A café chain wants pour-over coffee made at the counter, where staff and guests stand within arm's length. The slow part is the pouring: someone must lift a gooseneck kettle, pour in a circle and put it back, hundreds of times a day. The chain needs a counter-top collaborative robot arm that does this with the kettles it already owns. It must also pick up jars and servers.

The arm shares its space with people. When the supply fails it must hold its load up, and staff must be able to free it by hand. Steam and splashes are normal. A fitter must be able to change a failed section on site. This is a premium product: reliability and finish matter more than the lowest price.

The kettle is given. It holds 1 litre and weighs up to 1.5 kg full. It is held by the flat top bar of its handle, 4 mm thick and 16 mm wide, and the body's centre lies 82 mm to one side of the grip.

| Need | Target or limit |
|---|---|
| Volume | 6,000 a year |
| Payload at the tool face, gripper included | 5 kg |
| Reach, base axis to tool face, tool level | at least 800 mm |
| Joint speed | 180°/s |
| Repeatability at the tool face | ±0.1 mm |
| Grip opening | at least 125 mm |
| Space on the counter | within a 250 mm circle |
| Mass with gripper and mounting, no kettle | at most 28 kg |
| Supply, from a separate control box | 48 V, 12.5 A; about 200 W in normal use |
| Protection | IP54 |
| Tool face | ISO 9409-1-50-4-M6 |
| Foot, to fit existing stands | four M8 on a 132 mm circle |
| Counter fixing | bolted from below |
| Working beside people | ISO/TS 15066 |

# The design

**What pouring asks of an arm**

1. **Load cases.** Two cases size the arm.
   - Stretched out level with 5 kg at the tool face, the shoulder carries an estimated 107 N m. If the load's centre lies 150 mm further out, 5 × 9.81 × 0.15 = 7 N m more makes it 114 N m.
   - The full kettle hangs far out in the fingers. The grip is 277 mm beyond the tool face, or 382.6 mm out from the first wrist axis. With the kettle upright, its body's centre can lie √(382.6² + 82²) = 391 mm out: 1.5 × 9.81 × 0.391 = 5.8 N m. Gripper and tool end bring this to about 9 N m.

   So I use two joint sizes: 108 N m rated and 150 N m peak for base, shoulder and elbow, and 11 and 28 N m for the wrists.

2. **Six turning axes on one foot.** A gantry that reaches 800 mm to both sides needs 1.6 m of rail and posts outside the 250 mm circle. A four-axis horizontal arm fits the circle but cannot tip the kettle. Six axes place the spout and tilt it freely. With links of 425 and 392.2 mm, and 105.6 mm from wrist to tool face, the level reach is √((425 + 392.2 + 105.6)² + 133.3²) = 932 mm.

3. **The forearm runs beside the upper arm.** The upper tube lies 138 mm sideways from the base axis and the forearm 7 mm. That leaves 131 − 43 − 35 = 53 mm between the tubes. The wrist crosses back to 133 mm, so with the elbow folded tight it can hit the shoulder, and wrist 2 can swing the gripper into the upper arm. The limits set for the work cell in the controller must keep them apart.

**Joints that don't shake the spout**

4. **Strain wave gears, 101:1.** A planetary gear with 3 arcminutes of play would let the tool wander 800 × 0.00087 = 0.7 mm, against a target of ±0.1 mm. A strain wave gear has almost no play, and its hollow centre lets the wires through. A crossed roller bearing takes the tilting load. A 19-bit encoder reads the output: one count is 0.01 mm at 800 mm.

5. **Frameless motors.** The large motor, 85 × 23 mm, gives 0.15 N m/A. At 9.5 A and 75% gear efficiency that is 0.15 × 9.5 × 101 × 0.75 = 108 N m. At 180°/s it turns at 3,030 rpm and its back EMF is about 39 V, under the 48 V supply. The small motor is 50 × 14 mm.

6. **A brake that catches, then slips.** A spring-loaded pin rises into the path of a three-pointed star on the motor hub, and a 2 W solenoid holds it clear. The solenoid's button frees the joint by hand, once the lid above it is unscrewed. The star is clamped between bronze washers, to spare the gear in a catch at full speed. With 190 N of spring force, a mean radius of 20.75 mm and friction of 0.2, a large joint slips at 2 × 190 × 0.2 × 0.02075 × 101 = 159 N m. At a friction of 0.35 it slips at 279 N m, but the gear's own friction can raise that to 279 / 0.75 = 372 N m, over the 284 N m that the gear bears. In a small joint it is 51 / 0.75 = 68 N m, over 54. So the wave springs must be made weaker, about 145 N in a large joint and 47 N in a small one. Star, washers, pin and springs are stainless or bronze and stay dry, because oil would spoil the grip. The price is a drop before the catch: up to 120°/101 = 1.2° at the joint.

**Wires that turn with the arm**

7. **Through the middle.** Power and bus wires run down each joint's central tube and through a window in the side of each housing. Rubber holds them at both ends of the tube. A large joint leaves 5 mm of slack, of which a whole turn takes 3.1 mm. Power wires are doubled as far as the elbow. Each joint has its own drive board, so no motor leads cross a joint.

**A structure that comes apart at the joints**

8. **One kind of seam.** A spigot sits in a socket, held by radial countersunk screws under a rubber band. At the gear's limit of 284 N m each of the ten M4 screws on a large seam carries 284 / (10 × 0.053) = 536 N. Unequal gaps between the screws let a seam close one way only.

9. **Links.** The tubes are 6063-T6, 86 × 3 and 70 × 2.5 mm, bonded and pinned into 6061-T6 collars. Their stress is low: 150 N m puts about 12 MPa on the upper tube's turned ends, and three times that at the pin's hole, where 6063-T6 bears about 70 in fatigue. The diameter is there for stiffness.

**Holding a thin handle and a wide jar**

10. **Parallel linkage fingers.** Sliding jaws would keep a rail over 125 mm wide beside the dripper during every pour. The closed linkage is no wider than its 82 mm shell, yet it opens to 150 mm. A Tr8 × 1.5 screw pulls with 1,600 N and holds without power. On the handle each pad presses with 800 × 11.5 / 80 = 115 N. The kettle's offset asks 1.5 × 9.81 × 0.082 = 1.2 N m. The flat of the pads, 22 mm wide, can resist up to 115 × 0.022 = 2.5 N m.

**Making, at 6,000 arms a year**

- Housings (six an arm), base and gripper shells: die-cast A380, with seats machined. The housings have 3 mm walls and draft. Both shells come from one die.
- Elbow bend: A356, gravity die cast round a sand core, for its curved room. Gripper bracket: gravity die cast A356.
- Lids: moulded PC-ABS. Their gaskets are die-cut foam.
- Flanges, hubs, shafts, central tubes, collars, tool bracket and tool flange: turned. The shafts are 42CrMo4, hardened and ground under the seal.
- Brake stars, friction washers, mounting plates and struts: stamped. Push links: sintered.
- Drive arms and fingers: milled from 6061-T6 bar.
- Flat rings: cut from NBR tube. Wire clamps and fingertips: moulded NBR. Slide rings: turned PTFE.
- Counter plate: 10 mm stainless steel, laser cut and turned.
- Bought: gears, bearings, motors, seals, encoders, solenoids, force sensor, gripper motor with screw, connectors, standoffs and fasteners.

**Assembly and service**

1. Glue the stator into the housing; fit rear bearing, seal, flexspline, output bearing and circular spline.
2. Slide in the input shaft with its wave generator, then add the output flange with central tube and slide ring.
3. Bond on the rotor hub with its dry brake stack. Fit pin, solenoid and mounting plate.
4. Set each encoder ring against a 0.5 mm feeler and lock it. Fit drive board and wires.
5. Bolt the base to its plate. Add the joints and links upward, drawing each plug through window and notch as the seam closes.
6. Plug in, slide the bands over the screws and close the lids.
7. Build the gripper on its bench. Bolt coupling and bracket to the tool face, then slide the gripper into the bracket and screw it down.

To change a joint, unplug it under the lids, open its seams and take it out with its own harness. The plugs on the boards in the base and the tool end are reached only through the open seam.

**Check against the brief**

| Target | Verdict |
|---|---|
| 6,000 a year | Processes chosen for it; not costed |
| 5 kg payload | Missed by estimate at full stretch, even with its centre at the tool face. With the tool level the estimated 107 N m is barely under the shoulder's rated 108; tilted, the tool face lies √(99.7² + 105.6²) = 145 mm from wrist 1, not 105.6, which adds 5 × 9.81 × 0.04 = 2 N m. The shoulder needs a stronger gear and motor, or a lighter arm. With the load's centre 150 mm beyond the tool face it carries 114, under the peak of 150, and wrist 1 carries over 12 N m, above its rated 11, so it can't be held there for long without a stronger gear. The force sensor is rated at 500 N and 20 N m, because 49 N of payload and the tool flange's own weight would use up a 50 N one even at rest. With the load's centre 150 mm out it bears 5 × 9.81 × 0.17 = 8.3 N m at rest, and keeps more than as much again for fast moves |
| Reach 800 mm | Met, 932 mm |
| 180°/s | To be tested under load |
| ±0.1 mm | To be tested |
| Opening 125 mm | Met, 150 mm |
| 250 mm circle | Met, 216 mm, without the supply cable and its plug, which is still to be chosen to fit the 125 − 73 = 52 mm left |
| 28 kg | Met: 20.7 + 1.0 + 2.85 = 24.6 kg, estimated |
| 48 V, 12.5 A, 200 W | One large joint at rated torque and full speed takes about 500 W, so the control box plans the moves of all six joints within 570 W; normal use to be tested |
| IP54 | Arm to be tested; missed at the gripper, which is open at its fingers. Its motor and board need a closed chamber that takes in the motor's tail, which now stands out of the shell, and is sealed on a smooth length of the screw, not on its thread; the seal's drag may cost some grip |
| Tool face, foot, counter fixing | Met: four M6 on 50 mm with a 31.5 mm recess and a 6 mm pin hole; four M8 on 132 mm; four M8 from below on 100 mm |
| Holding on power failure | Met once the pins have caught: at a friction of 0.2 the shoulder holds 159 N m against 114, and wrist 1 29 against about 13. With the weaker springs they still hold 121 and 23. From rest the shoulder alone first drops by up to 1.2°, or 19 mm at full reach, and elbow and wrist add to it; from speed the brakes also slip. The jolt could spill hot water, so the control box has a power reserve with which the motors stop the arm and ease each star against its pin. At full reach arm and load have at most 107 / 9.81 × 0.93 = 10 kg m² about the shoulder, and its rotor adds 4 through the gear. The peak torque leaves 150 − 107 = 43 N m to brake a fall, which takes 14 × 3.14 / 43 = 1.0 s from full speed. With 0.5 s for easing, the reserve is 600 W × 1.5 s = 900 J, given above 40 V. It is to be tested with a full kettle, and if the arm's own cable fails, the drop remains, so a reserve in the base must be worked out |
| Release by hand | Missed for staff: the button lies under a lid with three screws. Each lid needs a sealed push cap over the button, sunk so that a knock doesn't free the joint. With the elbow folded tight, wrist 2's cap would be pushed into the shoulder's housing, so the joints' limits must be worked out with the caps. Then test that one person can press a cap and hold the arm, and that it always springs back, because a stuck one would keep the brake off |
| Changing a failed section on site | Provided by seams and plugs; to be tested |
| ISO/TS 15066 | Not shown. At full speed and reach the tool moves at 3.14 × 0.932 = 2.9 m/s; the speed allowed near people must be worked out, set in the controller and tested |
| Hundreds of pours a day | Life of gears, wires and pads to be worked out and tested |

Trade-offs that I accept:

- The full kettle and the gripper use about 9 of wrist 1's 11 N m, and 2 kg in the fingers about 10.9, so that is the most that they should carry. Still open: the chain must say what its jars and servers weigh when full, and more than that needs a stronger wrist 1.
- The 500 N force sensor reads light touches more coarsely than a 50 N one would.
- At full current the pad force would rise to about 300 N near full opening. To protect hands, the gripper's controller must lower the motor's current limit toward there, to 115 / 300 = 38%, so the pads press no harder than on the handle.
- The pads partly unload under the kettle's offset, so its tilt in the rubber must be tested.
- The fingers take about 4 s over their full stroke.

Open points, which hold up release:

- Push caps and sealed gripper chamber, not yet in the model that follows: without the caps staff can't quickly free someone who is caught, and without the chamber IP54 is missed.
- Test of the power reserve, and the speed allowed near people: people could be hurt.
- Weaker brake springs: a catch could damage the gear that holds the arm up.
- Stronger shoulder or lighter arm: without it the 5 kg payload is missed at full stretch.

design.py (build123d, millimetres) builds the pieces and their assembly, and ends with product, the parts list, where each made piece names the folder of its shop programs. Its other words: bodies: what moves as one, the first standing still; joins: how the copies of a body hold; joints: a tree, each at 0 in the pose drawn; stops: copies that meet at the end of a range; loops: pins that close a linkage; couples: gears, screws, belts and cables; springs: their two ends; cables: drawn only; order: each copy with the way it comes from, and how far; show: about six seconds of the product at work; stands: false if it is held, hung or bolted down; mounted: what a wall, door or bench holds; yearly: how many are made in a year; spec: the ratings, loads, sizes and flows of such a product; drives: what moves each axis; tools: tool points with their payload. Part 1 of 4:

FILE: design.py
"""Six-axis collaborative arm of the 5 kg class, with a two-finger gripper that holds a pour-over kettle."""

from functools import cache
from math import acos, atan2, cos, dist, prod, radians, sin, sqrt, tan

from build123d import *


# ---- Distances between the axes, and the pose
SHOULDER_HEIGHT, UPPER_ARM, FOREARM = 162.5, 425, 392.2
UPPER_OFFSET, FOREARM_OFFSET, WRIST_OFFSET = 138, 7, 133.3  # sideways from axis 1
WRIST_DROP, TOOL_REACH = 99.7, 105.6
UPPER_LEAN, FOREARM_LEAN, TOOL_SWING = 15.5, -118, 46  # from upright toward +x; from -x toward -y

# ---- Shop standards
PITCH = {2: 0.4, 3: 0.5, 4: 0.7, 5: 0.8, 6: 1, 8: 1.25}
CLEAR = {2: 2.4, 3: 3.4, 4: 4.5, 6: 6.6, 8: 9}
HEAD = {2: 3.8, 3: 5.5, 4: 7, 6: 10, 8: 13}  # ISO 4762
KEY = {2: 1.5, 3: 2.5, 4: 3, 6: 5, 8: 6}
SUNK_HEAD, SUNK = 2.24, 0.25  # ISO 10642 head over thread size; how far the head lies under the face
LEAD = 0.5  # lead-in chamfer
SLIP, BOND, TIGHT = 0.02, 0.025, 0.02  # a side: play of a pilot, glue line, interference of a press fit
K5, RETAINER, PIN_FIT = 0.003, 0.012, 0.01  # a side: bearing on its shaft, seat for retaining compound, pressed dowel
EYE_LEAD, DOWEL_D, DOWEL_L = 0.4, 3, 8  # lead-in of a pin's hole; the small dowels, which stand half their length out
DRAFT, STOCK = 1.5, 0.6  # castings: degrees; what is faced off
SLOPE = tan(radians(DRAFT))
BAND, BAND_STRETCH = 1, 0.5  # depth of a flat ring's land; how much smaller the ring's bore is made, a side


# ---- Seams: a spigot in a socket, held by radial countersunk screws under a flat ring.
# The screws stand in two mirrored rows with unequal gaps between them, so a seam closes one way only.
class LargeSeam:
    radius, spigot, land, screw, length = 58, 53, 12, 4, 10
    angles = [side * (24 + 34 * k) for side in (1, -1) for k in range(5)]


class MiddleSeam:
    radius, spigot, land, screw, length = 45, 40, 12, 4, 10
    angles = [side * (28 + 43 * k) for side in (1, -1) for k in range(4)]


class SmallSeam:
    radius, spigot, land, screw, length = 38.5, 33.5, 9, 3, 8
    angles = MiddleSeam.angles


SOCKET_STEP = 1.2  # the shoulder that a spigot stops on
# A turning seam is sealed by a PTFE slide ring, which an O-ring under it presses into the housing's bore; its brim fills the running gap.
SLIDE_H, SLIDE_BRIM, SLIDE_FLOAT = 3, 1.2, 0.1  # its height in the housing, its brim, its play a side on the flange
CORD, CORD_ROOM, CORD_GROOVE = 1.5, 1.2, 2  # O-rings: cord, and the depth and width of its room

# ---- Joint modules. Origin where the side branch's axis crosses the joint's; output toward -z, branch toward +x.
# The stack under the lid is the same in both sizes; its heights count from the brake star's seat
DECK, STAR_T, STAR_POINTS, STAR_TIP, FRICTION_T, WAVE_H, WAVE_T, WAVE_TURNS, HUB_FLAT, HUB_FLAT_Z = -9, 0.8, 3, 2.6, 0.8, 4.8, 0.3, 4, 0.8, -2
RING_Z, RING_T, RING_H, RING_HUB, RING_SCREW_Z, RING_SCREW_ANGLE = 5.5, 1.5, 4.7, 2.5, 2.8, 150
LONG_PILLAR, MIDDLE_PILLAR, SHORT_PILLAR, PILLAR_STUD, PILLAR_AF = 20, 10, 8, 6, 5
MOUNT_T, BOARD_T, READER_T, READ_GAP = 3, 1.6, 3.5, 0.5
MOTOR_RING_SET, OUT_RING_SET = 0.5, 0.7  # room under each encoder ring for setting its gap
MOUNT_Z = DECK + LONG_PILLAR
OUT_RING_Z = MOUNT_Z + MOUNT_T + READER_T + READ_GAP
BOARD_Z = MOUNT_Z + MOUNT_T + MIDDLE_PILLAR
BEARING_FLANGE, BOARD_HOLE = 0.8, 1.5  # the tube bearing's flange; how much wider than the tube's bore the board's hole is
LID_SEAT_Z = BOARD_Z + BOARD_T + SHORT_PILLAR
PILLAR_ANGLES, BRAKE_ANGLE, MOTOR_LEAD_ANGLE, MOTOR_READER_ANGLE, OUTPUT_READER_ANGLE = (54, 180, 306), 126, 264, 88, 220
READER_L, READER_W, READER_SCREW_X, READER_SCREW_Y = 11.5, 17, 8.5, 6
READER_SEATS = (MOTOR_READER_ANGLE, MOUNT_T), (OUTPUT_READER_ANGLE, MOUNT_T + READER_T)  # both heads are screwed from the lid's side
PIN_HEAD_D, PIN_HEAD_T, PIN_GAP, PIN_VENT, PIN_NECK, BRAKE_STROKE, SPRING_COILS = 9, 2.5, 1, 0.3, 1.5, 3, 8
SOLENOID_D, SOLENOID_L, SOLENOID_NOSE, SOLENOID_PITCH = 11, 15, 6, 0.75
HOUSING_WALL, SLEEVE_WALL, POST_W, RIB_W, RIB_ANGLES = 3, 3, 6.5, 2.4, (0, 36, -36)
# The next joint's plug comes in through a window in the branch, and rises through a notch in the drive board
WINDOW_W, WINDOW_LOW, WINDOW_R, WINDOW_RIM, PLUG_WAY, PLUG_WAY_R = 16, -7, 4, 3, 10.5, 1.5
BRANCH_UNDER, BRANCH_BLEND, RUNNING_GAP, SEAL_WALL, SEAL_CONE, SPLINE_PILOT = 0.4, 4, 1.5, 2.5, 25, 2
LID_WALL, LID_SIDE, LID_LIP, LID_CROWN, NOTCH_W, GASKET_T, GASKET_GAP, BEAD_H, BEAD_OUT = 2, 2.8, 0.4, 1.2, 7, 2, 1.3, 4.5, 0.6


class Module:
    """Sizes that follow from a joint's listed ones."""

    def __init_subclass__(s):
        s.radius = s.seam.radius
        s.end = RUNNING_GAP - s.mouth  # the housing's output end
        s.flange_z = -s.mouth - s.seam.land  # the output flange's outer face
        s.race_z = s.ledge - s.hat_t - s.race_t  # the gear screws bear here
        s.rear_z = s.web - 1.5 - s.bearing[2]
        s.seal_z = s.rear_z - 1 - s.seal[2]
        s.front_z = s.spline_z - s.bearing[2]
        s.deck = s.star + DECK
        s.deck_r = s.pillar_r + 4  # the deck is faced out to here
        s.hub_top = s.star + RING_Z - MOTOR_RING_SET
        s.tube_end = s.flange_z + s.recess
        s.star_r = s.pin_r - 1.7
        s.spring_z = DECK - s.spring_well
        s.spring_fitted = -PIN_GAP - PIN_HEAD_T - s.spring_z
        s.pin_l = s.spring_fitted + BRAKE_STROKE + s.pin_guide
        s.pin_hole = s.spring_well + BRAKE_STROKE + s.pin_guide + 0.5
        s.hub_r = s.bearing[0] / 2 - 0.5  # the shaft's seat for rotor hub and motor encoder ring
        s.tube_seat_r = s.tube_bearing[0] / 2 - 0.5  # the tube's seat for the output flange and the output encoder ring
        s.tube_bearing_z = s.star + MOUNT_Z + MOUNT_T + BEARING_FLANGE - s.tube_bearing[2]
        s.cord_z = s.end + SLIDE_H - CORD_GROOVE / 2 - 0.5
        s.reader_r = s.ring_r - 4.5
        s.board_top = s.star + BOARD_Z + BOARD_T


class Large(Module):
    name, seam, mouth = "Large", LargeSeam, 64
    neck = UPPER_OFFSET - mouth
    rim_z, rim_slope = 38, 0.37
    lid_far, lid_near, round_far, round_near = 60, 67.5, 13, 6.5  # height and edge radius, away from and at the branch
    # strain wave gear size 25, hat type
    gear_r, gear_circle, gear_screw, gear_screws, gear_length = 55, 51, 4, 12, 30
    spline_r, spline_circle, spline_z, spline_t, spline_length, pitch_r = 42.5, 38.5, -58, 10, 25, 31.8
    race_r, race_t, hat_t, ledge, web, web_t = 44, 20, 3, -23, -17, 4
    # input shaft and central tube: bore, outside and width of bearing and seal
    bearing, seal, shaft_bore, tube_d, tube_bore, recess_r, recess = (25, 37, 7), (30, 40, 7), 18, 16, 12, 31, 5
    tube_bearing = 15, 21, 4
    # frameless motor 85 x 23
    stator_r, gap_r, rotor_r, stack_z, stack, winding, phase_d = 42.5, 31.5, 25.5, -9, 23, 5.5, 1.9
    # brake, encoders and board
    star, star_seat_r, friction_r, point_w, clip_t, groove_r = 21, 17.5, 24, 20, 1.5, 16.5
    pin_r, pin_d, pin_guide, pin_post, spring_well = 47.5, 5, 20, 9, 7  # the guide is the length that stays in the hole with the brake on
    spring_d, spring_wire, spring_free = 5.9, 0.35, 18.5
    ring_r, pillar_r, mount_r, riser, board_r = 24.5, 49, 38, 50.5, 53
    link_bend, window_top, plug_way_w = 8.5, 27, 16
    clip = 5.6, 3.9, 2.5, 5, 5  # DIN 471: lug, back, plier hole, lug's width, gap
    rated, peak = 108, 150


class Small(Module):
    name, seam, mouth = "Small", SmallSeam, 49
    neck = WRIST_DROP - mouth
    rim_z, rim_slope = 24.5, 0.41
    lid_far, lid_near, round_far, round_near = 49.5, 53.5, 8, 6.5
    # strain wave gear size 14, hat type
    gear_r, gear_circle, gear_screw, gear_screws, gear_length = 35, 32, 3, 8, 20
    spline_r, spline_circle, spline_z, spline_t, spline_length, pitch_r = 25, 22, -45, 6, 16, 17.8
    race_r, race_t, hat_t, ledge, web, web_t = 27, 12, 2, -21.5, -16, 3.5
    # input shaft and central tube
    bearing, seal, shaft_bore, tube_d, tube_bore, recess_r, recess = (15, 24, 5), (19, 27, 4), 11.5, 10.5, 7.1, 17, 3
    tube_bearing = 10, 15, 4
    # frameless motor 50 x 14
    stator_r, gap_r, rotor_r, stack_z, stack, winding, phase_d = 25, 17.5, 13, -9, 14, 4, 1.4
    # brake, encoders and board
    star, star_seat_r, friction_r, point_w, clip_t, groove_r = 11, 10, 14, 8, 1.2, 9.5
    pin_r, pin_d, pin_guide, pin_post, spring_well = 28, 3, 13.5, POST_W, 0
    spring_d, spring_wire, spring_free = 4.2, 0.25, 13
    ring_r, pillar_r, mount_r, riser, board_r = 14.5, 29.5, 24, 32.5, 33.5
    link_bend, window_top, plug_way_w = 6, 15, 13
    clip = 4, 2.6, 2, 4, 3.6
    rated, peak = 11, 28


LONG_NECK = WRIST_OFFSET - FOREARM_OFFSET - Small.mouth  # wrist 2
RATIO, SPEED, PAYLOAD = 101, 180, 5

# ---- Connectors: width, depth and height of the socket, and how far its plug stands out
LINK, PHASE, SIGNAL, COIL = (9.6, 9.9, 7.4, 6), (12.6, 9.9, 4.4, 6), (8, 4.3, 2.9, 2), (4, 4.3, 2.9, 2)
HEAVY_LINK, HEAVY_PHASE, WIDE_SIGNAL = (12.6, 9.9, 7.4, 6), (12, 12, 5.2, 6), (12, 4.3, 2.9, 2)
PEG_D, PEG_BACK, BEND_R, LANE, WIRE_D, LEAD_D = 3, 4.6, 6, 2.1, 1.8, 1.5
CLAMP_SLOT, CLAMP_L, CLAMP_TIGHT, CLAMP_BRIM, CLAMP_BRIM_T = 1.4, 5, 0.15, 2.5, 1  # the rubber clamps that hold the wires at each end of a central tube
SLACK_WAVES, SLACK_OF, LOOP_OF = 3, {Large: 2.5, Small: 1.3}, {Large: 15, Small: 9}  # the wires' waves in a tube, their height, and the service loops' radius
LEG_D, LEG_BACK, LEG_PITCH = 1.9, 13.2, 3.5  # the heavy phase socket's solder legs
LINK_OF, PHASE_OF, WIRES_OF = {Large: HEAVY_LINK, Small: LINK}, {Large: HEAVY_PHASE, Small: PHASE}, {Large: 5, Small: 3}

# ---- Counter plate and base
PLATE_D, PLATE_T, PLATE_EDGE, PLATE_BOLT_R = 216, 10, 1, 50
FOOT_R, FOOT_H, WAIST_Z, BASE_BLEND, BASE_WALL = 74.5, 24, 72, 40, 4
BASE_H = SHOULDER_HEIGHT - Large.mouth
FOOT_BOLT_R, BOLT_SEAT, SCALLOP_R, FOOT_WASHER = 66, 29, 9, 1.6
FOOT_PIN_R, FOOT_PIN, FOOT_PIN_DEPTH, FOOT_PIN_ANGLES = 70.5, 4, 8, (90, 270)
BASE_TURN, BASE_WEB_Z, BASE_WEB_T, BASE_WEB_HOLE = 34, 72, 4, 56
INLET_Z, INLET_THREAD, INLET_PITCH, INLET_FACE, INLET_SPOT, INLET_PAD = 14, 16, 1.5, 73, 20, 68
FILTER_R, FILTER_SCREW_R, BOARD_ANGLES, SPACER = 40, 34, (50, 130, 270), 4

# ---- Links
UPPER_TUBE_D, UPPER_TUBE_WALL, FORE_TUBE_D, FORE_TUBE_WALL = 86, 3, 70, 2.5
UPPER_CONE, ELBOW_CONE, WRIST_CONE, TUBE_SEAT = 20, 17, 15, 2.5
TUBE_SKIM, TUBE_PIN_D, TUBE_PIN_L, TUBE_PIN_Z = 0.5, 4, 14, 9.5  # what is turned off a tube's end; the cross pin that clocks it
BEND_DROP, BEND_REACH, BEND_WALL = UPPER_OFFSET - FOREARM_OFFSET - Large.mouth, 72, 6.2
UPPER_TUBE_L = UPPER_ARM - 2 * (Large.neck + TUBE_SEAT)
FORE_TUBE_L = FOREARM - BEND_REACH - Small.neck - 2 * TUBE_SEAT

# ---- Tool bracket and flange; heights from the mouth of the bracket's socket
TOOL_FACE = Small.mouth - TOOL_REACH
TOOL_WEB_Z, TOOL_WEB_T, SENSOR_R, SENSOR_T, SENSOR_OUTER, SENSOR_INNER = -23.5, 5, 30, 16, 25, 10
SENSOR_Z = TOOL_WEB_Z - TOOL_WEB_T - SENSOR_T
TOOL_BOARD_R, TOOL_BOARD_SCREW_R, SENSOR_LEAD_HOLE, SENSOR_ANGLES, FLANGE_HOLE = 28, 20, 8, range(0, 360, 60), 8
SENSOR_BOSS_R, SENSOR_PILOT, SENSOR_GAP, SENSOR_THREAD, SENSOR_PIN_R, SENSOR_PIN_ANGLE, FLANGE_COLLAR = 21, 1.5, 0.5, 7, 18, 90, 5
TOOL_CORD_Z = SENSOR_Z + FLANGE_COLLAR - 1.2 - CORD_GROOVE / 2
TOOL_SOCKET_Z, TOOL_SOCKET_THREAD, TOOL_SOCKET_PITCH, TOOL_SOCKET_FACE, TOOL_SOCKET_SPOT = -17, 8, 1, 37.8, 12
ISO_D, ISO_LAND, ISO_CIRCLE, ISO_RECESS, ISO_RECESS_DEPTH, ISO_PIN = 63, 6.5, 25, 31.5, 6, 6  # ISO 9409-1-50-4-M6
ISO_THREAD, ISO_PIN_DEPTH = 10.5, 6  # the tool face's holes are blind

# ---- Gripper; x across the fingers, y from the tool face toward the tips, z through its thickness
COUPLING_D, COUPLING_T, COUPLING_SPIGOT, COUPLING_BORE, COUPLING_DOWEL = 71, 14, 4, 24, 3  # the spigot centres it before the dowel enters
COUPLING_SEAT, COUPLING_FLOOR, YOKE_BORE = 35, 3, 29  # the bracket's pilot and the motor's tail lie in this seat
YOKE_D, YOKE_T, YOKE_PILOT, YOKE_SCREW_R, YOKE_ANGLES = 77, 6, 2.5, 29, (70, 110, 250, 290)
CHEEK_Y, CHEEK_R, CHEEK_SCREW_Z, CHEEK_SEAT = 60, 16, 8, 3
SHELL_SKIM, LAND_R, CHEEK_PLAY, CHEEK_LEAD, LEDGE_X, LEDGE_DOWEL = 0.5, 5, 0.05, 1, 17, (21, 10)  # the shell's milled lands, and their seat in the bracket
SHELL_OUTLINE = [(30, 21, 7), (30, 100, 40), (41, 126, 22), (41, 147, 17), (20, 170, 15)]  # x, y, corner radius
SHELL_T, SHELL_WALL, SHELL_EDGE, SHELL_MOUTH = 21, 2.5, 4, 131
SHELL_SCREWS, SHELL_SCREW_SEAT, SHELL_THREAD, GRIP_BOARD_THREAD = ((24.5, 48.3), (27, 113)), 18, 8, 4
OUTER_PIVOT, INNER_PIVOT, ARM_L, ARM_R, ARM_T, PIVOT_D, RUNNING = (24, 137), (10, 159), 80, 7, 22, 5, 0.05
STRUT_T, STRUT_R, SIDE_PLAY, TONGUE, FORK_DEPTH, STRUT_PIN_D, PIVOT_L = 4, 7.5, 0.2, 5, 10, 6.5, 38
STRUT_Z = ARM_T / 2 + SIDE_PLAY
MOUTH_Z = STRUT_Z + STRUT_T + SIDE_PLAY
HORN_L, HORN_ANGLE, HORN_R, PUSH_L, PUSH_R, PUSH_PIN, PUSH_EDGE = 14, 212, 4.5, 24, 4, 3, 0.3
NUT_W, NUT_L, NUT_T, NUT_PIN_X, NUT_TRAVEL, LEAD_SCREW, LEAD_PITCH = 30, 10, 16, 11, 15.3, 8, 1.5
NUT_SHUT, NUT_SPARE = 0.26, 1.4  # behind the nut as drawn: where empty pads meet, and its room
GRIP_MOTOR_D, GRIP_FLANGE_Y, GRIP_FLANGE_T, GRIP_FLANGE_PLAY = 22, 92, 4, 0.35
GRIP_GEAR_L, GRIP_MOTOR_L, GRIP_ENCODER_L, GRIP_LEAD_X, GRIP_LEAD_WAY = 37, 47, 8, 12.4, 4
GRIP_MOTOR_Y = GRIP_FLANGE_Y + GRIP_FLANGE_T - GRIP_GEAR_L - GRIP_MOTOR_L - GRIP_ENCODER_L
BLOCK_W, BLOCK_L, JOURNAL, THRUST_D, THRUST_T, THRUST_WASHER, JOURNAL_NUT = 30, 10, 5, 15, 4, 1, 2.5
THRUST_COLLAR_T = 3
SPINE_W, SPINE_END, GRIP_PORT_X = 4.4, 146, 13.6
GRIP_BOARD, GRIP_BOARD_Y, GRIP_BOARD_Z, GRIP_BOARD_SCREWS = (42, 36), 70, 15, ((-16.5, 76), (16.5, 76))
GUARD_L, GUARD_W, GUARD_T, TOOL_CABLE_D = 66, 17, 1.5, 3.5
GROMMET_AT, GROMMET_D, GROMMET_LIP, GROMMET_BEAD, TIE_W = (-17, 34), 12, 1.5, 0.6, 2.5  # the cable's board plug passes this hole
TIP_Y, TIP_END, TIP_WALL, TIP_SQUEEZE, TIP_STRETCH, BLADE_T = 250, 290, 2, 0.2, 0.6, 6

# ---- Kettle; origin where the fingers hold the handle, x toward the spout
GRIP_Y, HANDLE_T, HANDLE_W, HANDLE_BACK, HANDLE_LOW = 277, 4, 16, -22, -126
KETTLE_X, KETTLE_WALL, SPOUT_D = 82, 0.6, 9
KETTLE_OUTLINE = [(59, -139), (63, -134), (35, -52), (35, 3), (39, 9)]
SPOUT_PATH = [(134, -118), (160, -118), (180, -100), (192, -55), (204, -20), (224, 2)]

UP = (Align.CENTER, Align.CENTER, Align.MIN)
DOWN = (Align.CENTER, Align.CENTER, Align.MAX)
FLIP = Rot(180, 0, 0)


# ---- Sketches and features that many pieces share
def polar(r, angle):
    return r * cos(radians(angle)), r * sin(radians(angle))


def broken(points):
    """The corners of an outline; a third number chamfers that corner."""
    corners = []
    for k, p in enumerate(points):
        ends = (points[k - 1], points[(k + 1) % len(points)]) if len(p) > 2 else ()
        corners += [tuple(p[i] + (q[i] - p[i]) * p[2] / dist(p[:2], q[:2]) for i in (0, 1)) for q in ends] or [p]
    return corners


def outline(points, plane=Plane.XZ):
    with BuildSketch(plane) as sketch:
        with BuildLine():
            Polyline(*broken(points), close=True)
        make_face()
    return sketch.sketch


def rounded(points, plane=Plane.XY):
    """An outline in which a third number rounds that corner."""
    with BuildSketch(plane) as sketch:
        with BuildLine():
            Polyline(*[p[:2] for p in points], close=True)
        make_face()
        for x, y, radius in (p for p in points if len(p) > 2):
            fillet(sketch.vertices().sort_by_distance((x, y, 0))[0], radius)
    return sketch.sketch


def belt(circles, plane=Plane.XY):
    """The outline stretched round circles (x, y, radius), given anticlockwise."""
    pairs = list(zip(circles, circles[1:] + circles[:1]))
    normals = [atan2(b[1] - a[1], b[0] - a[0]) - acos((a[2] - b[2]) / dist(a[:2], b[:2])) for a, b in pairs]
    on = lambda c, n: (c[0] + c[2] * cos(n), c[1] + c[2] * sin(n))
    with BuildSketch(plane) as sketch:
        with BuildLine():
            for (a, b), n, following in zip(pairs, normals, normals[1:] + normals[:1]):
                Line(on(a, n), on(b, n))
                TangentArc(on(b, n), on(b, following), tangent=(-sin(n), cos(n)))
        make_face()
    return sketch.sketch


def ring(inner, outer, low, high):
    return [(inner, low), (outer, low), (outer, high), (inner, high)]


def turned(profile):
    with BuildPart() as part:
        revolve(outline(profile), Axis.Z)
    return part.part


def drill_depth(size, depth):
    return depth + 1.6 * PITCH[size]


def blind_hole(d, depth, pilot, pilot_depth):
    return turned([(0, 1), (d / 2, 1), (d / 2, -depth), (pilot / 2, -depth), (pilot / 2, -pilot_depth), (0, -pilot_depth - 0.3 * pilot)])


@cache
def tapped_hole(size, depth):
    return blind_hole(size, depth, size - PITCH[size], drill_depth(size, depth))


@cache
def reamed_hole(d, depth):
    return blind_hole(d, depth + 0.5, d - 0.2, depth + 1)


@cache
def lead_in(d, lead=EYE_LEAD):
    """The chamfer at the mouth of a hole that runs down from z = 0."""
    return turned([(0, 0), (d / 2 + lead, 0), (d / 2 - 0.2, -lead - 0.2), (0, -lead - 0.2)])


def both_faces(at, low, high):
    return Pos(*at, high), Pos(*at, low) * FLIP


def around(radius, angles, z=0):
    return [Rot(0, 0, angle) * Pos(radius, 0, z) for angle in angles]


def spaced(count):
    """Evenly spaced angles that straddle the x axis."""
    return [(k + 0.5) * 360 / count for k in range(count)]


def sideways(x, z=0):
    """A frame at x whose z axis points along +x."""
    return Pos(x, 0, z) * Rot(0, 90, 0)


def seam_places(seam, radius):
    """Where the radial screws stand, for a socket whose mouth lies on z = 0 and looks up."""
    return [Rot(0, 0, angle) * sideways(radius, -seam.land / 2) for angle in seam.angles]


def seam_thread(seam):
    return seam.length - (seam.radius - BAND - seam.spigot) + SUNK + 1.5 * PITCH[seam.screw]


@cache
def socket_cut(seam):
    """What is machined away at a socket: the bore, the flat ring's land and the screw holes."""
    with BuildPart() as cut:
        revolve(outline([(0, 0), (seam.spigot + LEAD, 0), (seam.spigot, -LEAD), (seam.spigot, -seam.land), (0, -seam.land)]), Axis.Z)
        revolve(outline(ring(seam.radius - BAND, seam.radius + 1, -seam.land, 0)), Axis.Z)
        head, hole = SUNK_HEAD * seam.screw / 2 + SUNK, CLEAR[seam.screw] / 2
        with Locations(*seam_places(seam, seam.radius - BAND)):
            add(turned([(0, 0.5), (head + 0.5, 0.5), (hole, hole - head), (hole, -6), (0, -6)]))
    return cut.part


# ---- Joint housings: die cast, seats machined
def rim_plane(s, lift=0):
    return Plane((0, 0, s.rim_z + lift), x_dir=(1, 0, s.rim_slope), z_dir=(-s.rim_slope, 0, 1))


def housing_skin(s, neck, end):
    with BuildPart() as skin:
        with Locations((0, 0, end)):
            Cylinder(s.radius, 3 * s.radius, align=UP, rotation=(0, 0, 180))
        with BuildSketch(Plane.YZ.rotated((90, 0, 0))):
            Circle(s.radius - BRANCH_UNDER)
        extrude(amount=neck)
        fillet([e for e in skin.edges() if e.geom_type == GeomType.BSPLINE], BRANCH_BLEND)
        split(bisect_by=rim_plane(s), keep=Keep.BOTTOM)
    return skin.part


def motor_room(s):
    """The cast room behind the lid, round the stator's sleeve and the four posts that tie it to the wall."""
    top, sleeve, deck = s.radius + 4, s.stator_r + SLEEVE_WALL, s.deck + STOCK
    wall = s.radius - HOUSING_WALL
    with BuildPart() as room:
        revolve(rounded([(0, top), (0, deck), (sleeve, deck), (sleeve + (deck - s.web) * SLOPE, s.web, 1),
                         (wall - (top - s.web) * SLOPE * 2 / 3, s.web), (wall, top)], Plane.XZ), Axis.Z)
        for angle, half in (*[(angle, POST_W / 2) for angle in PILLAR_ANGLES], (BRAKE_ANGLE, s.pin_post / 2)):
            foot = half + (deck - s.web + 1) * SLOPE
            post = outline([(-foot, s.web - 1), (foot, s.web - 1), (half, deck), (-half, deck)], Plane.YZ.rotated((0, 0, angle)))
            extrude(post, amount=s.radius, dir=(*polar(1, angle), 0), mode=Mode.SUBTRACT)
    return room.part


def cable_window(s, rim=0):
    """The cored way from the side branch into the motor room, or with a rim the boss round it."""
    with BuildPart() as window:
        for depth in (0, HOUSING_WALL + 5):
            grow = rim + (2 if rim else -3) * depth * SLOPE
            with BuildSketch(Plane.YZ.offset(s.radius + 2 - depth)):
                with Locations((0, (s.window_top + WINDOW_LOW) / 2)):
                    RectangleRounded(WINDOW_W + 2 * grow, s.window_top - WINDOW_LOW + 2 * grow, WINDOW_R + grow)
        loft(ruled=True)
    return window.part


def branch_room(s, neck):
    """The cast pocket in the side branch, with its ribs and the boss for the cable window."""
    bore, shoulder, rib_top = s.seam.spigot - SOCKET_STEP, neck - s.seam.land, s.radius + 2
    barrel = s.radius - 1
    floor = sqrt(barrel ** 2 - (bore - 1.8) ** 2)
    with BuildPart() as room:
        with Locations(sideways(floor)):
            Cone(bore - (shoulder - floor) * SLOPE, bore + (neck + 2 - shoulder) * SLOPE, neck + 2 - floor, align=UP)
        Cylinder(barrel, 3 * s.radius, rotation=(0, 0, 180), mode=Mode.SUBTRACT)
        foot = RIB_W / 2 + rib_top * SLOPE
        for angle in RIB_ANGLES:
            rib = outline([(0, -foot), (rib_top, -RIB_W / 2), (rib_top, RIB_W / 2), (0, foot)], Plane.XZ.rotated((angle, 0, 0)))
            extrude(rib, amount=s.radius, both=True, mode=Mode.SUBTRACT)
        add(cable_window(s, WINDOW_RIM), mode=Mode.SUBTRACT)
    return room.part


def gear_room_profile(s):
    boss, seal, seat = s.seal[1] / 2 + SEAL_WALL, s.seal[1] / 2, s.bearing[1] / 2 + RETAINER
    return [(0, s.end), (s.gear_r + LEAD, s.end), (s.gear_r, s.end + LEAD), (s.gear_r, s.ledge), (s.race_r, s.ledge),
            (s.race_r - 1, s.web - s.web_t), (boss + 0.6, s.web - s.web_t), (boss, s.seal_z), (seal, s.seal_z, LEAD),
            (seal, s.seal_z + s.seal[2]), (seat, s.seal_z + s.seal[2], 0.3), (seat, s.rear_z + s.bearing[2]),
            (seat - 1.2, s.rear_z + s.bearing[2]), (seat - 1.2, s.web), (0, s.web)]


def stator_room_profile(s):
    """The deck, on which the read heads' standoffs stand, is faced in one cut with the stator's seat."""
    seat = s.stator_r + BOND
    return [(0, s.web), (seat - 1.7, s.web), (seat - 1.3, s.stack_z), (seat, s.stack_z), (seat, s.deck - LEAD), (seat + LEAD, s.deck),
            (s.deck_r, s.deck), (s.deck_r, s.deck + 2 * STOCK), (0, s.deck + 2 * STOCK)]


def housing(s, neck):
    with BuildPart() as part:
        add(housing_skin(s, neck, s.end))
        add(motor_room(s), mode=Mode.SUBTRACT)
        add(branch_room(s, neck), mode=Mode.SUBTRACT)
        revolve(outline(gear_room_profile(s)), Axis.Z, mode=Mode.SUBTRACT)
        revolve(outline(stator_room_profile(s)), Axis.Z, mode=Mode.SUBTRACT)
        with Locations(sideways(neck)):
            add(socket_cut(s.seam), mode=Mode.SUBTRACT)
        add(cable_window(s), mode=Mode.SUBTRACT)
        with Locations(*around(s.gear_circle, spaced(s.gear_screws), s.ledge)):
            Cylinder(s.gear_screw / 2, s.web - s.ledge + 1, align=UP, mode=Mode.SUBTRACT)
        with Locations(*around(s.pillar_r, PILLAR_ANGLES, s.deck)):
            add(tapped_hole(3, PILLAR_STUD + 1), mode=Mode.SUBTRACT)
        with Locations(*around(s.pin_r, [BRAKE_ANGLE], s.deck)):
            add(reamed_hole(s.pin_d, s.pin_hole), mode=Mode.SUBTRACT)
            if s.spring_well:
                Cylinder(s.spring_d / 2 + 0.2, s.spring_well, align=DOWN, mode=Mode.SUBTRACT)
    return part.part


# ---- Lids: moulded, with a sloping rim, a crowned top and three screw notches
def slanted_circle(far, near):
    """The section through two points (x, z) that looks round from above."""
    along = Vector(near[0] - far[0], 0, near[1] - far[1])
    plane = Plane(((far[0] + near[0]) / 2, 0, (far[1] + near[1]) / 2), x_dir=along, z_dir=(-along.Z, 0, along.X))
    with BuildSketch(plane) as sketch:
        Ellipse(along.length / 2, along.X / 2)
    return sketch.sketch


def lid_form(s, inset):
    """The lid's outside, or with an inset the room in it; it runs on 3 below the rim."""
    edge, rim = s.radius + LID_LIP, lambda side: s.rim_z + side * s.radius * s.rim_slope
    skirt = inset * LID_SIDE / LID_WALL  # the thicker skirt gives the gasket its land

    def corner(side, angle):
        top, radius = (s.lid_near, s.round_near) if side > 0 else (s.lid_far, s.round_far)
        centre = edge - radius - (top - radius - rim(side)) * SLOPE
        x, z = polar(radius - skirt, angle)[0], polar(radius - inset, angle)[1]
        return side * (centre + x), top - radius + z

    foot = slanted_circle(*[(side * (edge - skirt + 3 * SLOPE), rim(side) - 3) for side in (-1, 1)])
    shoulder = [slanted_circle(corner(-1, angle), corner(1, angle)) for angle in (DRAFT, 18, 35, 52, 69, 86)]
    (x0, z0), (x1, z1) = corner(-1, 86), corner(1, 86)
    across = lambda f: ((x0 + x1 + f * (x1 - x0)) / 2, (z0 + z1 + f * (z1 - z0)) / 2 + LID_CROWN * (1 - f * f))
    with BuildPart() as form:
        loft([foot, shoulder[0]], ruled=True)
        loft(shoulder)
        loft([slanted_circle(across(-f), across(f)) for f in (1, 0.7, 0.4, 0.1)])
        if not inset:  # the bead round the rim
            loft([slanted_circle(*[(side * (edge + BEAD_OUT - z * SLOPE), rim(side) + z) for side in (-1, 1)]) for z in (-2, BEAD_H)], ruled=True)
        floor = Plane.XY.offset(s.star + LID_SEAT_Z + LID_WALL - inset)
        for angle in PILLAR_ANGLES:
            ends = [(*polar(s.pillar_r, angle), NOTCH_W / 2 + inset), (*polar(s.radius + 10, angle), NOTCH_W / 2 + 1 + inset)]
            loft([belt(ends, floor), belt([(x, y, r + 20 * SLOPE) for x, y, r in ends], floor.offset(20))], ruled=True, mode=Mode.SUBTRACT)
    return form.part


def lid(s):
    with BuildPart() as part:
        add(lid_form(s, 0))
        add(lid_form(s, LID_WALL), mode=Mode.SUBTRACT)
        split(bisect_by=rim_plane(s).offset(GASKET_GAP), keep=Keep.TOP)
        with Locations(*around(s.pillar_r, PILLAR_ANGLES, s.star + LID_SEAT_Z + LID_WALL)):
            Hole(CLEAR[3] / 2, LID_WALL + 1)
    return part.part


def lid_gasket(s):
    """Self-adhesive on its underside. It is stuck to the housing's rim on the bench, flush with the outside, and stays there when the lid comes off."""
    stretch = sqrt(1 + s.rim_slope ** 2)
    with BuildPart() as part:
        with BuildSketch():
            Ellipse(s.radius * stretch, s.radius)
            Ellipse((s.radius - HOUSING_WALL - 0.2) * stretch, s.radius - HOUSING_WALL - 0.2, mode=Mode.SUBTRACT)
        extrude(amount=GASKET_T)
    return part.part


def flat_ring(seam):
    return turned(ring(seam.radius - BAND - BAND_STRETCH, seam.radius, -seam.land, 0))  # drawn as made; it is stretched over its land


def clamp_slot(s):
    with BuildPart() as slot:
        with BuildSketch(Plane.XY.offset(-CLAMP_BRIM_T)):
            SlotCenterToCenter((WIRES_OF[s] - 1) * LANE, CLAMP_SLOT, rotation=90)
        extrude(amount=CLAMP_BRIM_T + CLAMP_L)
    return slot.part


def wire_clamp(s):
    # A rubber plug in the output end of the central tube, whose bore squeezes it onto the wires
    plug_r, brim = s.tube_bore / 2 + CLAMP_TIGHT, s.tube_bore / 2 + CLAMP_BRIM
    with BuildPart() as part:
        revolve(outline([(0, -CLAMP_BRIM_T), (brim, -CLAMP_BRIM_T), (brim, 0), (plug_r, 0), (plug_r, CLAMP_L, 0.2), (0, CLAMP_L)]), Axis.Z)
        add(clamp_slot(s), mode=Mode.SUBTRACT)
    return part.part


# ---- Turned parts of the joints
def output_flange_profile(s):
    outside, seat, lip = s.seam.spigot - SLIP, s.bearing[1] / 2 + RETAINER, s.spline_z + 2.5
    bore, floor = s.tube_seat_r, s.tube_end
    return [(bore, floor), (s.recess_r, floor), (s.recess_r, s.flange_z, LEAD), (outside, s.flange_z, LEAD),
            (outside, s.end + SLIDE_H), (s.gear_r - 0.5, s.end + SLIDE_H), (s.gear_r - 0.5, lip, LEAD),  # this rim keeps the slide ring
            (s.spline_r, lip, LEAD), (s.spline_r, s.spline_z), (seat, s.spline_z, LEAD), (seat, s.front_z - 0.2),
            (seat - 1.2, s.front_z - 0.2), (seat - 1.2, s.front_z - 1), (bore, s.front_z - 1)]


def cord_root(seam):
    return seam.spigot + SLIDE_FLOAT - CORD_ROOM


def cord_groove(seam, z):
    return outline(ring(cord_root(seam), seam.spigot, z - CORD_GROOVE / 2, z + CORD_GROOVE / 2))


def o_ring(seam):
    """Drawn as it lies in its groove, a little stretched."""
    with BuildPart() as part:
        Torus(cord_root(seam) + CORD / 2, CORD / 2)
    return part.part


def spline_screw_z(s):
    return s.spline_z - 2 * s.gear_screw


def flange_seam_places(s):
    return [Pos(0, 0, -s.mouth) * p for p in seam_places(s.seam, s.seam.spigot)]


def output_flange(s):
    with BuildPart() as part:
        revolve(outline(output_flange_profile(s)), Axis.Z)
        revolve(cord_groove(s.seam, s.cord_z), Axis.Z, mode=Mode.SUBTRACT)
        with Locations(*[p * FLIP for p in around(s.spline_circle, spaced(s.gear_screws), s.flange_z)]):
            CounterBoreHole(CLEAR[s.gear_screw] / 2, (HEAD[s.gear_screw] + 0.5) / 2, spline_screw_z(s) - s.flange_z)
        with Locations(*flange_seam_places(s)):
            add(tapped_hole(s.seam.screw, seam_thread(s.seam)), mode=Mode.SUBTRACT)
    return part.part


def slide_ring_profile(s):
    inner, brim, low, top = s.seam.spigot + SLIDE_FLOAT, s.radius - 0.1, -s.mouth, s.end + SLIDE_H - 0.1
    return [(inner, low), (brim, low), (brim, low + SLIDE_BRIM), (s.gear_r, low + SLIDE_BRIM), (s.gear_r, top, 0.3), (inner, top, LEAD)]


def input_shaft_profile(s):
    """A cone from the rear bearing's shoulder leads the seal's lip onto its land."""
    bore, seat, collar, top = s.shaft_bore / 2, s.bearing[0] / 2 + K5, s.seal[0] / 2, s.star + RING_Z + RING_H
    cam, hub, cam_top = s.bearing[0] / 2 + 0.5 + TIGHT, s.hub_r - RETAINER, s.spline_z + s.spline_t + 4
    cone = (collar - seat - 1) / tan(radians(SEAL_CONE))
    return [(bore, s.front_z, 0.3), (seat, s.front_z, LEAD), (seat, s.spline_z), (cam, s.spline_z, 0.2), (cam, cam_top), (collar, cam_top),
            (collar, s.rear_z - cone), (seat + 1, s.rear_z), (seat, s.rear_z), (seat, s.stack_z - 2.5, 0.3),
            (hub, s.stack_z - 2.5), (hub, top, LEAD), (bore, top, 0.3)]


def clip_z(s):
    return s.star + STAR_T + FRICTION_T - 0.1


def rotor_hub_profile(s):
    """It slides onto the shaft by hand, with retaining compound. Its nose stops on the rear bearing's inner ring, and so locates the shaft both ways."""
    seat, low, top, end = s.bearing[0] / 2, s.stack_z - 2, s.hub_top, s.rear_z + s.bearing[2]
    nose, rotor, star, spring = seat + 0.155 * (s.bearing[1] - s.bearing[0]), s.rotor_r - BOND, s.star_seat_r - BOND, s.star - FRICTION_T - WAVE_H
    return [(s.hub_r, low, 0.3), (seat + 0.1, low), (seat + 0.1, end), (nose, end), (nose, low), (rotor + 2, low, 0.3), (rotor + 2, s.stack_z),
            (rotor, s.stack_z), (rotor, spring, 0.3), (star, spring), (star, top, LEAD), (s.hub_r, top, 0.3)]


def rotor_hub(s):
    with BuildPart() as part:
        revolve(outline(rotor_hub_profile(s)), Axis.Z)
        revolve(outline(ring(s.groove_r, s.star_seat_r, clip_z(s), clip_z(s) + s.clip_t + 0.1)), Axis.Z, mode=Mode.SUBTRACT)  # DIN 471
        with Locations(*around(s.star_seat_r - HUB_FLAT, (0, 180), s.star + HUB_FLAT_Z)):  # two flats drive the friction washers
            Box(2, 2 * s.star_seat_r, RING_Z - HUB_FLAT_Z, align=(Align.MIN, Align.CENTER, Align.MIN), mode=Mode.SUBTRACT)
    return part.part


def central_tube_profile(s):
    """Its upper end has a seat for the tube bearing, and one along which the output encoder's ring is set."""
    bore, outside, seat, journal = s.tube_bore / 2, s.tube_d / 2, s.tube_seat_r - RETAINER, s.tube_bearing[0] / 2 + K5
    low, bearing, shoulder, top = s.tube_end, s.star + MOUNT_Z - 1, s.star + OUT_RING_Z - OUT_RING_SET, s.star + OUT_RING_Z + RING_H
    return [(bore, low, 0.3), (seat, low, 0.3), (seat, s.front_z - 1), (outside, s.front_z - 1), (outside, bearing), (journal, bearing),
            (journal, shoulder, 0.1), (seat, shoulder), (seat, top, 0.3), (bore, top, 0.3)]


def brake_pin_profile(s):
    shank, end = s.pin_d / 2 - 0.03, -PIN_HEAD_T - s.pin_l
    return [(0, end), (shank, end, 0.3), (shank, -PIN_HEAD_T), (PIN_HEAD_D / 2, -PIN_HEAD_T, 0.3), (PIN_HEAD_D / 2, 0), (0, 0)]


def brake_pin(s):
    """It runs dry. A flat along its shank lets the air in and out of its blind hole."""
    profile = brake_pin_profile(s)
    with BuildPart() as part:
        revolve(outline(profile), Axis.Z)
        with Locations((profile[1][0] - PIN_VENT, 0, -PIN_HEAD_T - PIN_NECK)):
            Box(1, s.pin_d, s.pin_l, align=(Align.MIN, Align.CENTER, Align.MAX), mode=Mode.SUBTRACT)
    return part.part


def brake_spring(s):
    """The room that the coil takes, at its fitted length."""
    return turned(ring(s.spring_d / 2 - s.spring_wire, s.spring_d / 2, 0, s.spring_fitted))


# ---- Stamped parts and boards of the joints
def brake_star(s):
    """Thin and light, with tapered points that spring. Caught at full speed, the large star brings 0.28 J and the small one 0.03 J;
    point and pin take that up at under 1200 MPa, and the pin's hole sees under 80 MPa."""
    point = [(0, -s.point_w / 2), (s.star_r, -STAR_TIP / 2, 0.8), (s.star_r, STAR_TIP / 2, 0.8), (0, s.point_w / 2)]
    with BuildPart() as part:
        with BuildSketch() as sketch:
            Circle(s.friction_r)
            with PolarLocations(0, STAR_POINTS):
                add(rounded(point))
            fillet([v for v in sketch.vertices() if abs(Vector(v).length - s.friction_r) < 0.01], s.friction_r / 4)
            Circle(s.star_seat_r + 0.05, mode=Mode.SUBTRACT)
        extrude(amount=STAR_T)
    return part.part


def friction_washer(s):
    """One lies on each face of the star. All of the brake is stainless or bronze, and is built degreased and dry. At a friction of 0.2 to 0.35 a large joint
    slips at 160 to 280 N m and a small one at 29 to 52: at least half as much again as the loaded arm weighs on them,
    and under the 284 and 54 N m that the reducers bear in a stop."""
    with BuildPart() as part:
        with BuildSketch():
            Circle(s.friction_r)
        extrude(amount=FRICTION_T)
        with BuildSketch():
            Circle(s.star_seat_r + 0.08)
            Rectangle(2 * (s.star_seat_r - HUB_FLAT + 0.08), 2 * s.friction_r, mode=Mode.INTERSECT)
        extrude(amount=FRICTION_T, mode=Mode.SUBTRACT)
    return part.part


def reader_screws(s, angle):
    return [Rot(0, 0, angle) * Pos(s.reader_r + READER_SCREW_X, side * READER_SCREW_Y) for side in (1, -1)]


def mounting_plate(s):
    first, second, third = [(*polar(s.pillar_r, angle), 5) for angle in PILLAR_ANGLES]
    middle = (0, 0, s.mount_r)
    with BuildPart() as part:
        extrude(belt([middle, first, (*polar(s.pin_r, BRAKE_ANGLE), 6.5), second, middle, third]), amount=MOUNT_T, dir=(0, 0, 1))
        Hole(s.tube_bearing[1] / 2 + RETAINER)
        with Locations(*around(s.pillar_r, PILLAR_ANGLES)):
            Hole(CLEAR[3] / 2)
        with Locations(*around(s.pin_r, [BRAKE_ANGLE])):
            Hole(SOLENOID_NOSE / 2)
        with Locations(*reader_screws(s, MOTOR_READER_ANGLE)):
            Hole(CLEAR[2] / 2)
        with Locations(*reader_screws(s, OUTPUT_READER_ANGLE)):
            Hole(1)
    return part.part


def round_board(radius, hole, screw_r, angles, ports):
    with BuildPart() as part:
        Cylinder(radius, BOARD_T, align=UP)
        if hole:
            Hole(hole / 2)
        with Locations(*around(screw_r, angles)):
            Hole(1.6)
        with Locations(*[at * Pos(-PEG_BACK, 0) for kind, at in ports.values() if kind in (LINK, HEAVY_LINK, PHASE)]):
            Hole(PEG_D / 2)
        for at in [at for kind, at in ports.values() if kind == HEAVY_PHASE]:
            with Locations(at * Pos(-LEG_BACK, 0)), GridLocations(0, LEG_PITCH, 1, 3):
                Hole(LEG_D / 2)
    return part.part


def drive_board(s):
    with BuildPart() as part:
        add(round_board(s.board_r, s.tube_bore + BOARD_HOLE, s.pillar_r, PILLAR_ANGLES, drive_ports(s)))
        with Locations(*around(s.riser - 3, (0, MOTOR_LEAD_ANGLE)), *around(s.riser - 3.8, (MOTOR_READER_ANGLE, OUTPUT_READER_ANGLE))):  # the leads come round these flats
            Box(10, 60, 10, align=(Align.MIN, Align.CENTER, Align.CENTER), mode=Mode.SUBTRACT)
        with BuildSketch():
            with Locations(*around(s.pin_r + 5, [BRAKE_ANGLE])):
                SlotCenterToCenter(10, SOLENOID_D + 1.5)
            with Locations((s.radius - HOUSING_WALL, 0)):
                RectangleRounded(2 * PLUG_WAY, s.plug_way_w, PLUG_WAY_R)
        extrude(amount=BOARD_T, mode=Mode.SUBTRACT)
    return part.part


# ---- Bought parts of the joints
def flexspline(s):
    wall, brim, low = s.pitch_r / 50, s.ledge - s.hat_t, s.spline_z + 0.6
    with BuildPart() as part:
        revolve(outline([(s.pitch_r - wall, low), (s.pitch_r, low), (s.pitch_r, brim), (s.gear_r - SLIP, brim), (s.gear_r - SLIP, s.ledge, LEAD),
                         (s.race_r, s.ledge), (s.race_r, brim + wall), (s.pitch_r - wall, brim + wall)]), Axis.Z)
        with Locations(*around(s.gear_circle, spaced(s.gear_screws), s.ledge)):
            Hole(CLEAR[s.gear_screw] / 2)
    return part.part


def circular_spline(s):
    outside, top = s.spline_r - SLIP / 2, s.spline_z + s.spline_t
    with BuildPart() as part:
        revolve(outline([(s.pitch_r + 0.2, s.spline_z), (outside, s.spline_z, LEAD), (outside, top, 0.3), (s.pitch_r + 0.2, top, 0.3)]), Axis.Z)
        with Locations(*around(s.spline_circle, spaced(s.gear_screws), top)):
            Hole(CLEAR[s.gear_screw] / 2)
    return part.part


def wave_generator(s):
    bore, outside, low, top = s.bearing[0] / 2 + 0.5, s.pitch_r * 0.98 - 0.1, s.spline_z + 1, s.spline_z + s.spline_t
    return turned([(bore, low), (outside, low, 0.3), (outside, top, 0.3), (outside - 1, top), (outside - 1, top - 1), (outside - 3.5, top - 1),
                   (outside - 3.5, top), (bore + 3, top), (bore + 3, top + 4), (bore, top + 4, 0.3)])


def raceway(s, radius):
    # The vee in which the crossed rollers run; they are drawn as one with the inner ring
    middle, roller = s.race_z + s.race_t / 2, s.race_t / 6
    return [(radius, middle - roller), (radius + roller, middle), (radius, middle + roller)]


def output_bearing_outer_ring(s):
    top, outside = s.race_z + s.race_t, s.gear_r - SLIP
    with BuildPart() as part:
        revolve(outline([(s.race_r, s.race_z), *raceway(s, s.race_r), (s.race_r, top), (outside, top, LEAD), (outside, s.race_z)]), Axis.Z)
        with Locations(*around(s.gear_circle, spaced(s.gear_screws), top)):
            Hole(CLEAR[s.gear_screw] / 2)
    return part.part


def output_bearing_inner_ring(s):
    """Its lip centres the circular spline, which centres the output flange."""
    low, top, outside = s.spline_z + s.spline_t, s.race_z + s.race_t - 1, s.race_r - 0.05
    with BuildPart() as part:
        revolve(outline([(s.pitch_r + 1, low), (s.spline_r, low), (s.spline_r, low - SPLINE_PILOT, 0.3), (outside, low - SPLINE_PILOT),
                         *raceway(s, outside), (outside, top), (s.pitch_r + 1, top)]), Axis.Z)
        with Locations(*around(s.spline_circle, spaced(s.gear_screws), low)):
            Cylinder(s.gear_screw / 2, 2.5 * s.gear_screw, align=UP, mode=Mode.SUBTRACT)
    return part.part


def bearing_inner_ring(bore, outside, width):
    return turned(ring(bore / 2, bore / 2 + 0.16 * (outside - bore), 0, width))


def bearing_outer_ring(bore, outside, width):
    inner = bore / 2 + 0.16 * (outside - bore) + 0.05
    return turned([(inner, 0), (outside / 2, 0, 0.3), (outside / 2, width, 0.3), (inner, width)])


def flanged_outer_ring(bore, outside, width):
    with BuildPart() as part:
        add(bearing_outer_ring(bore, outside, width))
        revolve(outline(ring(outside / 2 - LEAD, 0.55 * outside, width - BEARING_FLANGE, width)), Axis.Z)
    return part.part


def shaft_seal(s):
    lip, outside, low, top = s.seal[0] / 2, s.seal[1] / 2, s.seal_z, s.seal_z + s.seal[2]
    return turned([(lip, low + 0.5), (lip + 1.5, low + 0.5), (lip + 1.8, top - 1.2), (outside - 1.2, top - 1.2), (outside - 1.2, low),
                   (outside, low), (outside, top, 0.4), (lip + 0.8, top), (lip, low + 1.5)])


def stator_stack(s):
    with BuildPart() as part:
        revolve(outline(ring(s.gap_r, s.stator_r, s.stack_z, s.stack_z + s.stack)), Axis.Z)
        add(stator_windings(s), mode=Mode.SUBTRACT)
    return part.part


@cache
def stator_windings(s):
    inner, outer, top = s.gap_r + 0.5, s.stator_r - 2.4, s.stack_z + s.stack
    with BuildPart() as part:
        with Locations(*around((inner + outer) / 2, spaced(18), s.stack_z)):
            Box(outer - inner - 1, inner / 6, s.stack, align=UP)
        revolve(outline([(inner, top), (outer, top), (outer, top + s.winding, 1), (inner, top + s.winding, 1)]), Axis.Z)
        revolve(outline([(inner, s.stack_z), (inner, s.stack_z - s.winding, 1), (outer, s.stack_z - s.winding, 1), (outer, s.stack_z)]), Axis.Z)
    return part.part


def motor_rotor(s):
    return turned(ring(s.rotor_r, s.gap_r - 0.6, s.stack_z, s.stack_z + s.stack))

def wave_spring(s):
    """Crest to crest, with flat end turns, at its working height."""
    outside, rise = 1.26 * s.star_seat_r, (WAVE_H + 0.1 - 1.5 * WAVE_T) / WAVE_TURNS
    with BuildPart() as part:
        with BuildSketch(Plane.XZ):
            with Locations((0, WAVE_T / 2 - WAVE_H), (0, 0.1 - WAVE_T / 2)):
                Rectangle(2 * outside + 1, WAVE_T)
            for k in range(WAVE_TURNS):
                ends, crest = (k * rise + WAVE_T / 2 - WAVE_H, (k + 1) * rise - WAVE_H)[::(-1) ** k]
                with BuildLine():
                    under, over = [ThreePointArc((-outside - 0.2, ends + t), (0, crest + t), (outside + 0.2, ends + t), mode=Mode.PRIVATE) for t in (0, WAVE_T)]
                    add([under, over])
                    Line(under @ 0, over @ 0)
                    Line(under @ 1, over @ 1)
                make_face()
        extrude(amount=outside + 1, both=True)
        revolve(outline(ring(s.star_seat_r + 0.3, outside, -WAVE_H - 1, 1)), Axis.Z, mode=Mode.INTERSECT)
    return part.part


def circlip(s):
    lug, back, hole, wide, gap = s.clip
    across, below = (gap + wide) / 2, (Align.CENTER, Align.MAX)
    with BuildPart() as part:
        with BuildSketch() as sketch:
            with Locations((0, 0.2 * back)):
                Circle(s.groove_r + 0.8 * back)
            with Locations(*[(side * across, -0.6 * s.groove_r) for side in (1, -1)]):
                Rectangle(wide, s.groove_r + lug, align=below)
            Circle(s.groove_r + lug, mode=Mode.INTERSECT)
            Circle(s.groove_r, mode=Mode.SUBTRACT)
            Rectangle(gap, s.groove_r + 2 * lug, align=below, mode=Mode.SUBTRACT)
            fillet(sketch.vertices(), 0.15 * back)
            with Locations(*[(side * across, -sqrt((s.groove_r + lug - hole) ** 2 - across ** 2)) for side in (1, -1)]):
                Circle(hole / 2, mode=Mode.SUBTRACT)
        extrude(amount=s.clip_t)
    return part.part


def ring_screw(bore):
    return sideways(bore + RING_HUB, RING_SCREW_Z)


def encoder_ring(s, bore):
    """It is slid against a feeler of the read gap on its head, and locked there by the set screw in its hub."""
    with BuildPart() as part:
        revolve(outline([(bore, 0, 0.15), (s.ring_r, 0), (s.ring_r, RING_T), (bore + RING_HUB, RING_T), (bore + RING_HUB, RING_H), (bore, RING_H)]), Axis.Z)
        with Locations(ring_screw(bore)):
            Hole(1, RING_HUB + 1)
    return part.part


def wire_grommet(s):
    """In the middle of a drive board. Its slot squeezes the wires, and keeps the joint's twist and pull from the plug's crimps."""
    hole = (s.tube_bore + BOARD_HOLE) / 2
    with BuildPart() as part:
        revolve(outline([(0, 0), (hole + 0.1, 0, 0.3), (hole + 0.1, BOARD_T), (hole + 0.8, BOARD_T), (hole + 0.8, BOARD_T + 0.6), (0, BOARD_T + 0.6)]), Axis.Z)
        with Locations((0.2 - BEND_R, 0, BOARD_T)):
            Box(5, 20, 2, align=(Align.MAX, Align.CENTER, Align.MIN), mode=Mode.SUBTRACT)
        with BuildSketch():
            with Locations((-0.35, 0)):
                SlotCenterToCenter((WIRES_OF[s] - 1) * LANE, CLAMP_SLOT, rotation=90)
        extrude(amount=2 * BOARD_T, mode=Mode.SUBTRACT)
    return part.part


def read_head(hole):
    with BuildPart() as part:
        with BuildSketch():
            with Locations((READER_L / 2, 0)):
                RectangleRounded(READER_L, READER_W, 2)
            with Locations((READER_SCREW_X, READER_SCREW_Y), (READER_SCREW_X, -READER_SCREW_Y)):
                Circle(hole / 2, mode=Mode.SUBTRACT)
        extrude(amount=READER_T)
    return part.part


def make_brake_solenoid():
    nose, outside = SOLENOID_NOSE / 2, SOLENOID_D / 2
    return turned([(1.05, -MOUNT_T), (nose, -MOUNT_T, 0.3), (nose, 0), (outside, 0), (outside, SOLENOID_L, LEAD), (1.05, SOLENOID_L),
                   (1.05, 10 + BRAKE_STROKE), (2.55, 10 + BRAKE_STROKE), (2.55, 3), (1.05, 3)])


def make_brake_solenoid_plunger():
    """Drawn switched on. Its upper end is the release button."""
    tip, button = -PIN_GAP - MOUNT_Z - MOUNT_T, SOLENOID_L + 0.5
    return turned([(0, tip), (1, tip), (1, 3), (2.5, 3), (2.5, 10), (1, 10), (1, button), (3, button), (3, button + 1, 0.3), (0, button + 1)])


def pillar(length):
    with BuildPart() as part:
        with BuildSketch():
            RegularPolygon(PILLAR_AF / 2, 6, major_radius=False, rotation=30)
        extrude(amount=length)
        Cylinder(1.5, PILLAR_STUD, align=DOWN)
        with Locations((0, 0, length)):
            Hole(1.5, PILLAR_STUD + 0.5)
    return part.part


def socket(kind):
    """A board socket that lies on z = 0, with its mouth on x = 0, looking toward +x."""
    width, depth, height, _ = kind
    with BuildPart() as part:
        Box(depth, width, height, align=(Align.MAX, Align.CENTER, Align.MIN))
        add(plug(kind), mode=Mode.SUBTRACT)
    return part.part


def plug(kind):
    width, depth, height, out = kind
    half, low, top = width / 2 - 0.7, 0.6, height - 0.6
    with BuildPart() as part:
        with Locations((0, 0, 0.2)):
            Box(out, width - 0.6, height - 0.2, align=(Align.MIN, Align.CENTER, Align.MIN))
        extrude(outline([(-half, low, 0.6), (half, low), (half, top), (-half, top)], Plane.YZ), amount=0.7 * depth, dir=(-1, 0, 0))  # the cut corner is its key
    return part.part


def screw(size, length, head, key, top):
    with BuildPart() as part:
        revolve(outline([(0, -length), (size / 2, -length, 0.11 * size), *head, (0, top)]), Axis.Z)
        with BuildSketch(Plane.XY.offset(top)):
            RegularPolygon(key / 2, 6, major_radius=False)
        extrude(amount=-0.42 * size, mode=Mode.SUBTRACT)
    return part.part


def cap_screw(size, length):
    return screw(size, length, [(size / 2, 0), (HEAD[size] / 2, 0), (HEAD[size] / 2, size, 0.09 * size)], KEY[size], size)


def sunk_screw(size, length):
    return screw(size, length, [(size / 2, (1 - SUNK_HEAD) * size / 2), (SUNK_HEAD * size / 2, 0)], KEY[size] - 0.5, 0)


def set_screw(size, length):
    return screw(size, length, [(size / 2, 0)], 0.45 * size, 0)


def button_screw(length):
    return screw(3, length, [(1.5, 0), (2.85, 0), (2.85, 0.25), (2.6, 0.7), (2, 1.25), (1.25, 1.65)], 2, 1.65)


def dowel(d, length):
    return turned([(0, 0), (d / 2, 0, 0.1 * d), (d / 2, length, 0.1 * d), (0, length)])


# ---- Counter plate and base
def make_counter_plate():
    with BuildPart() as part:
        Cylinder(PLATE_D / 2, PLATE_T, align=UP)
        chamfer(part.edges().sort_by(Axis.Z)[-1], PLATE_EDGE)
        with Locations(*around(FOOT_BOLT_R, spaced(4))):
            Hole(4)
        with PolarLocations(PLATE_BOLT_R, 4):  # for M8 bolts from under the counter
            Hole(4)
        with Locations(*around(FOOT_PIN_R, FOOT_PIN_ANGLES)):
            Hole(FOOT_PIN / 2 - PIN_FIT)
    return part.part


def base_form(inset, low, top):
    """The bell of the base with its four scallops, or with an inset the room under its web."""
    foot, waist, lean = FOOT_R - inset, Large.radius - inset, SLOPE * 2 / 3
    shoulder = BASE_H - LargeSeam.land
    with BuildPart() as form:
        revolve(rounded([(0, low), (foot - low * lean, low), (foot - FOOT_H * lean, FOOT_H, BASE_BLEND),
                         (waist + (shoulder - WAIST_Z) * lean, WAIST_Z, BASE_BLEND), (waist - 20 * lean, shoulder + 20), (0, shoulder + 20)], Plane.XZ), Axis.Z)
        split(bisect_by=Plane.XY.offset(top), keep=Keep.BOTTOM)
        floor = Plane.XY.offset(BOLT_SEAT - inset)
        for angle in spaced(4):
            ends = [(*polar(FOOT_BOLT_R + 0.9, angle), SCALLOP_R + inset), (*polar(FOOT_R + 15, angle), SCALLOP_R + 4 + inset)]
            loft([belt(ends, floor), belt([(x, y, r + 0.8) for x, y, r in ends], floor.offset(BASE_H + 2 - BOLT_SEAT))], ruled=True, mode=Mode.SUBTRACT)
    return form.part
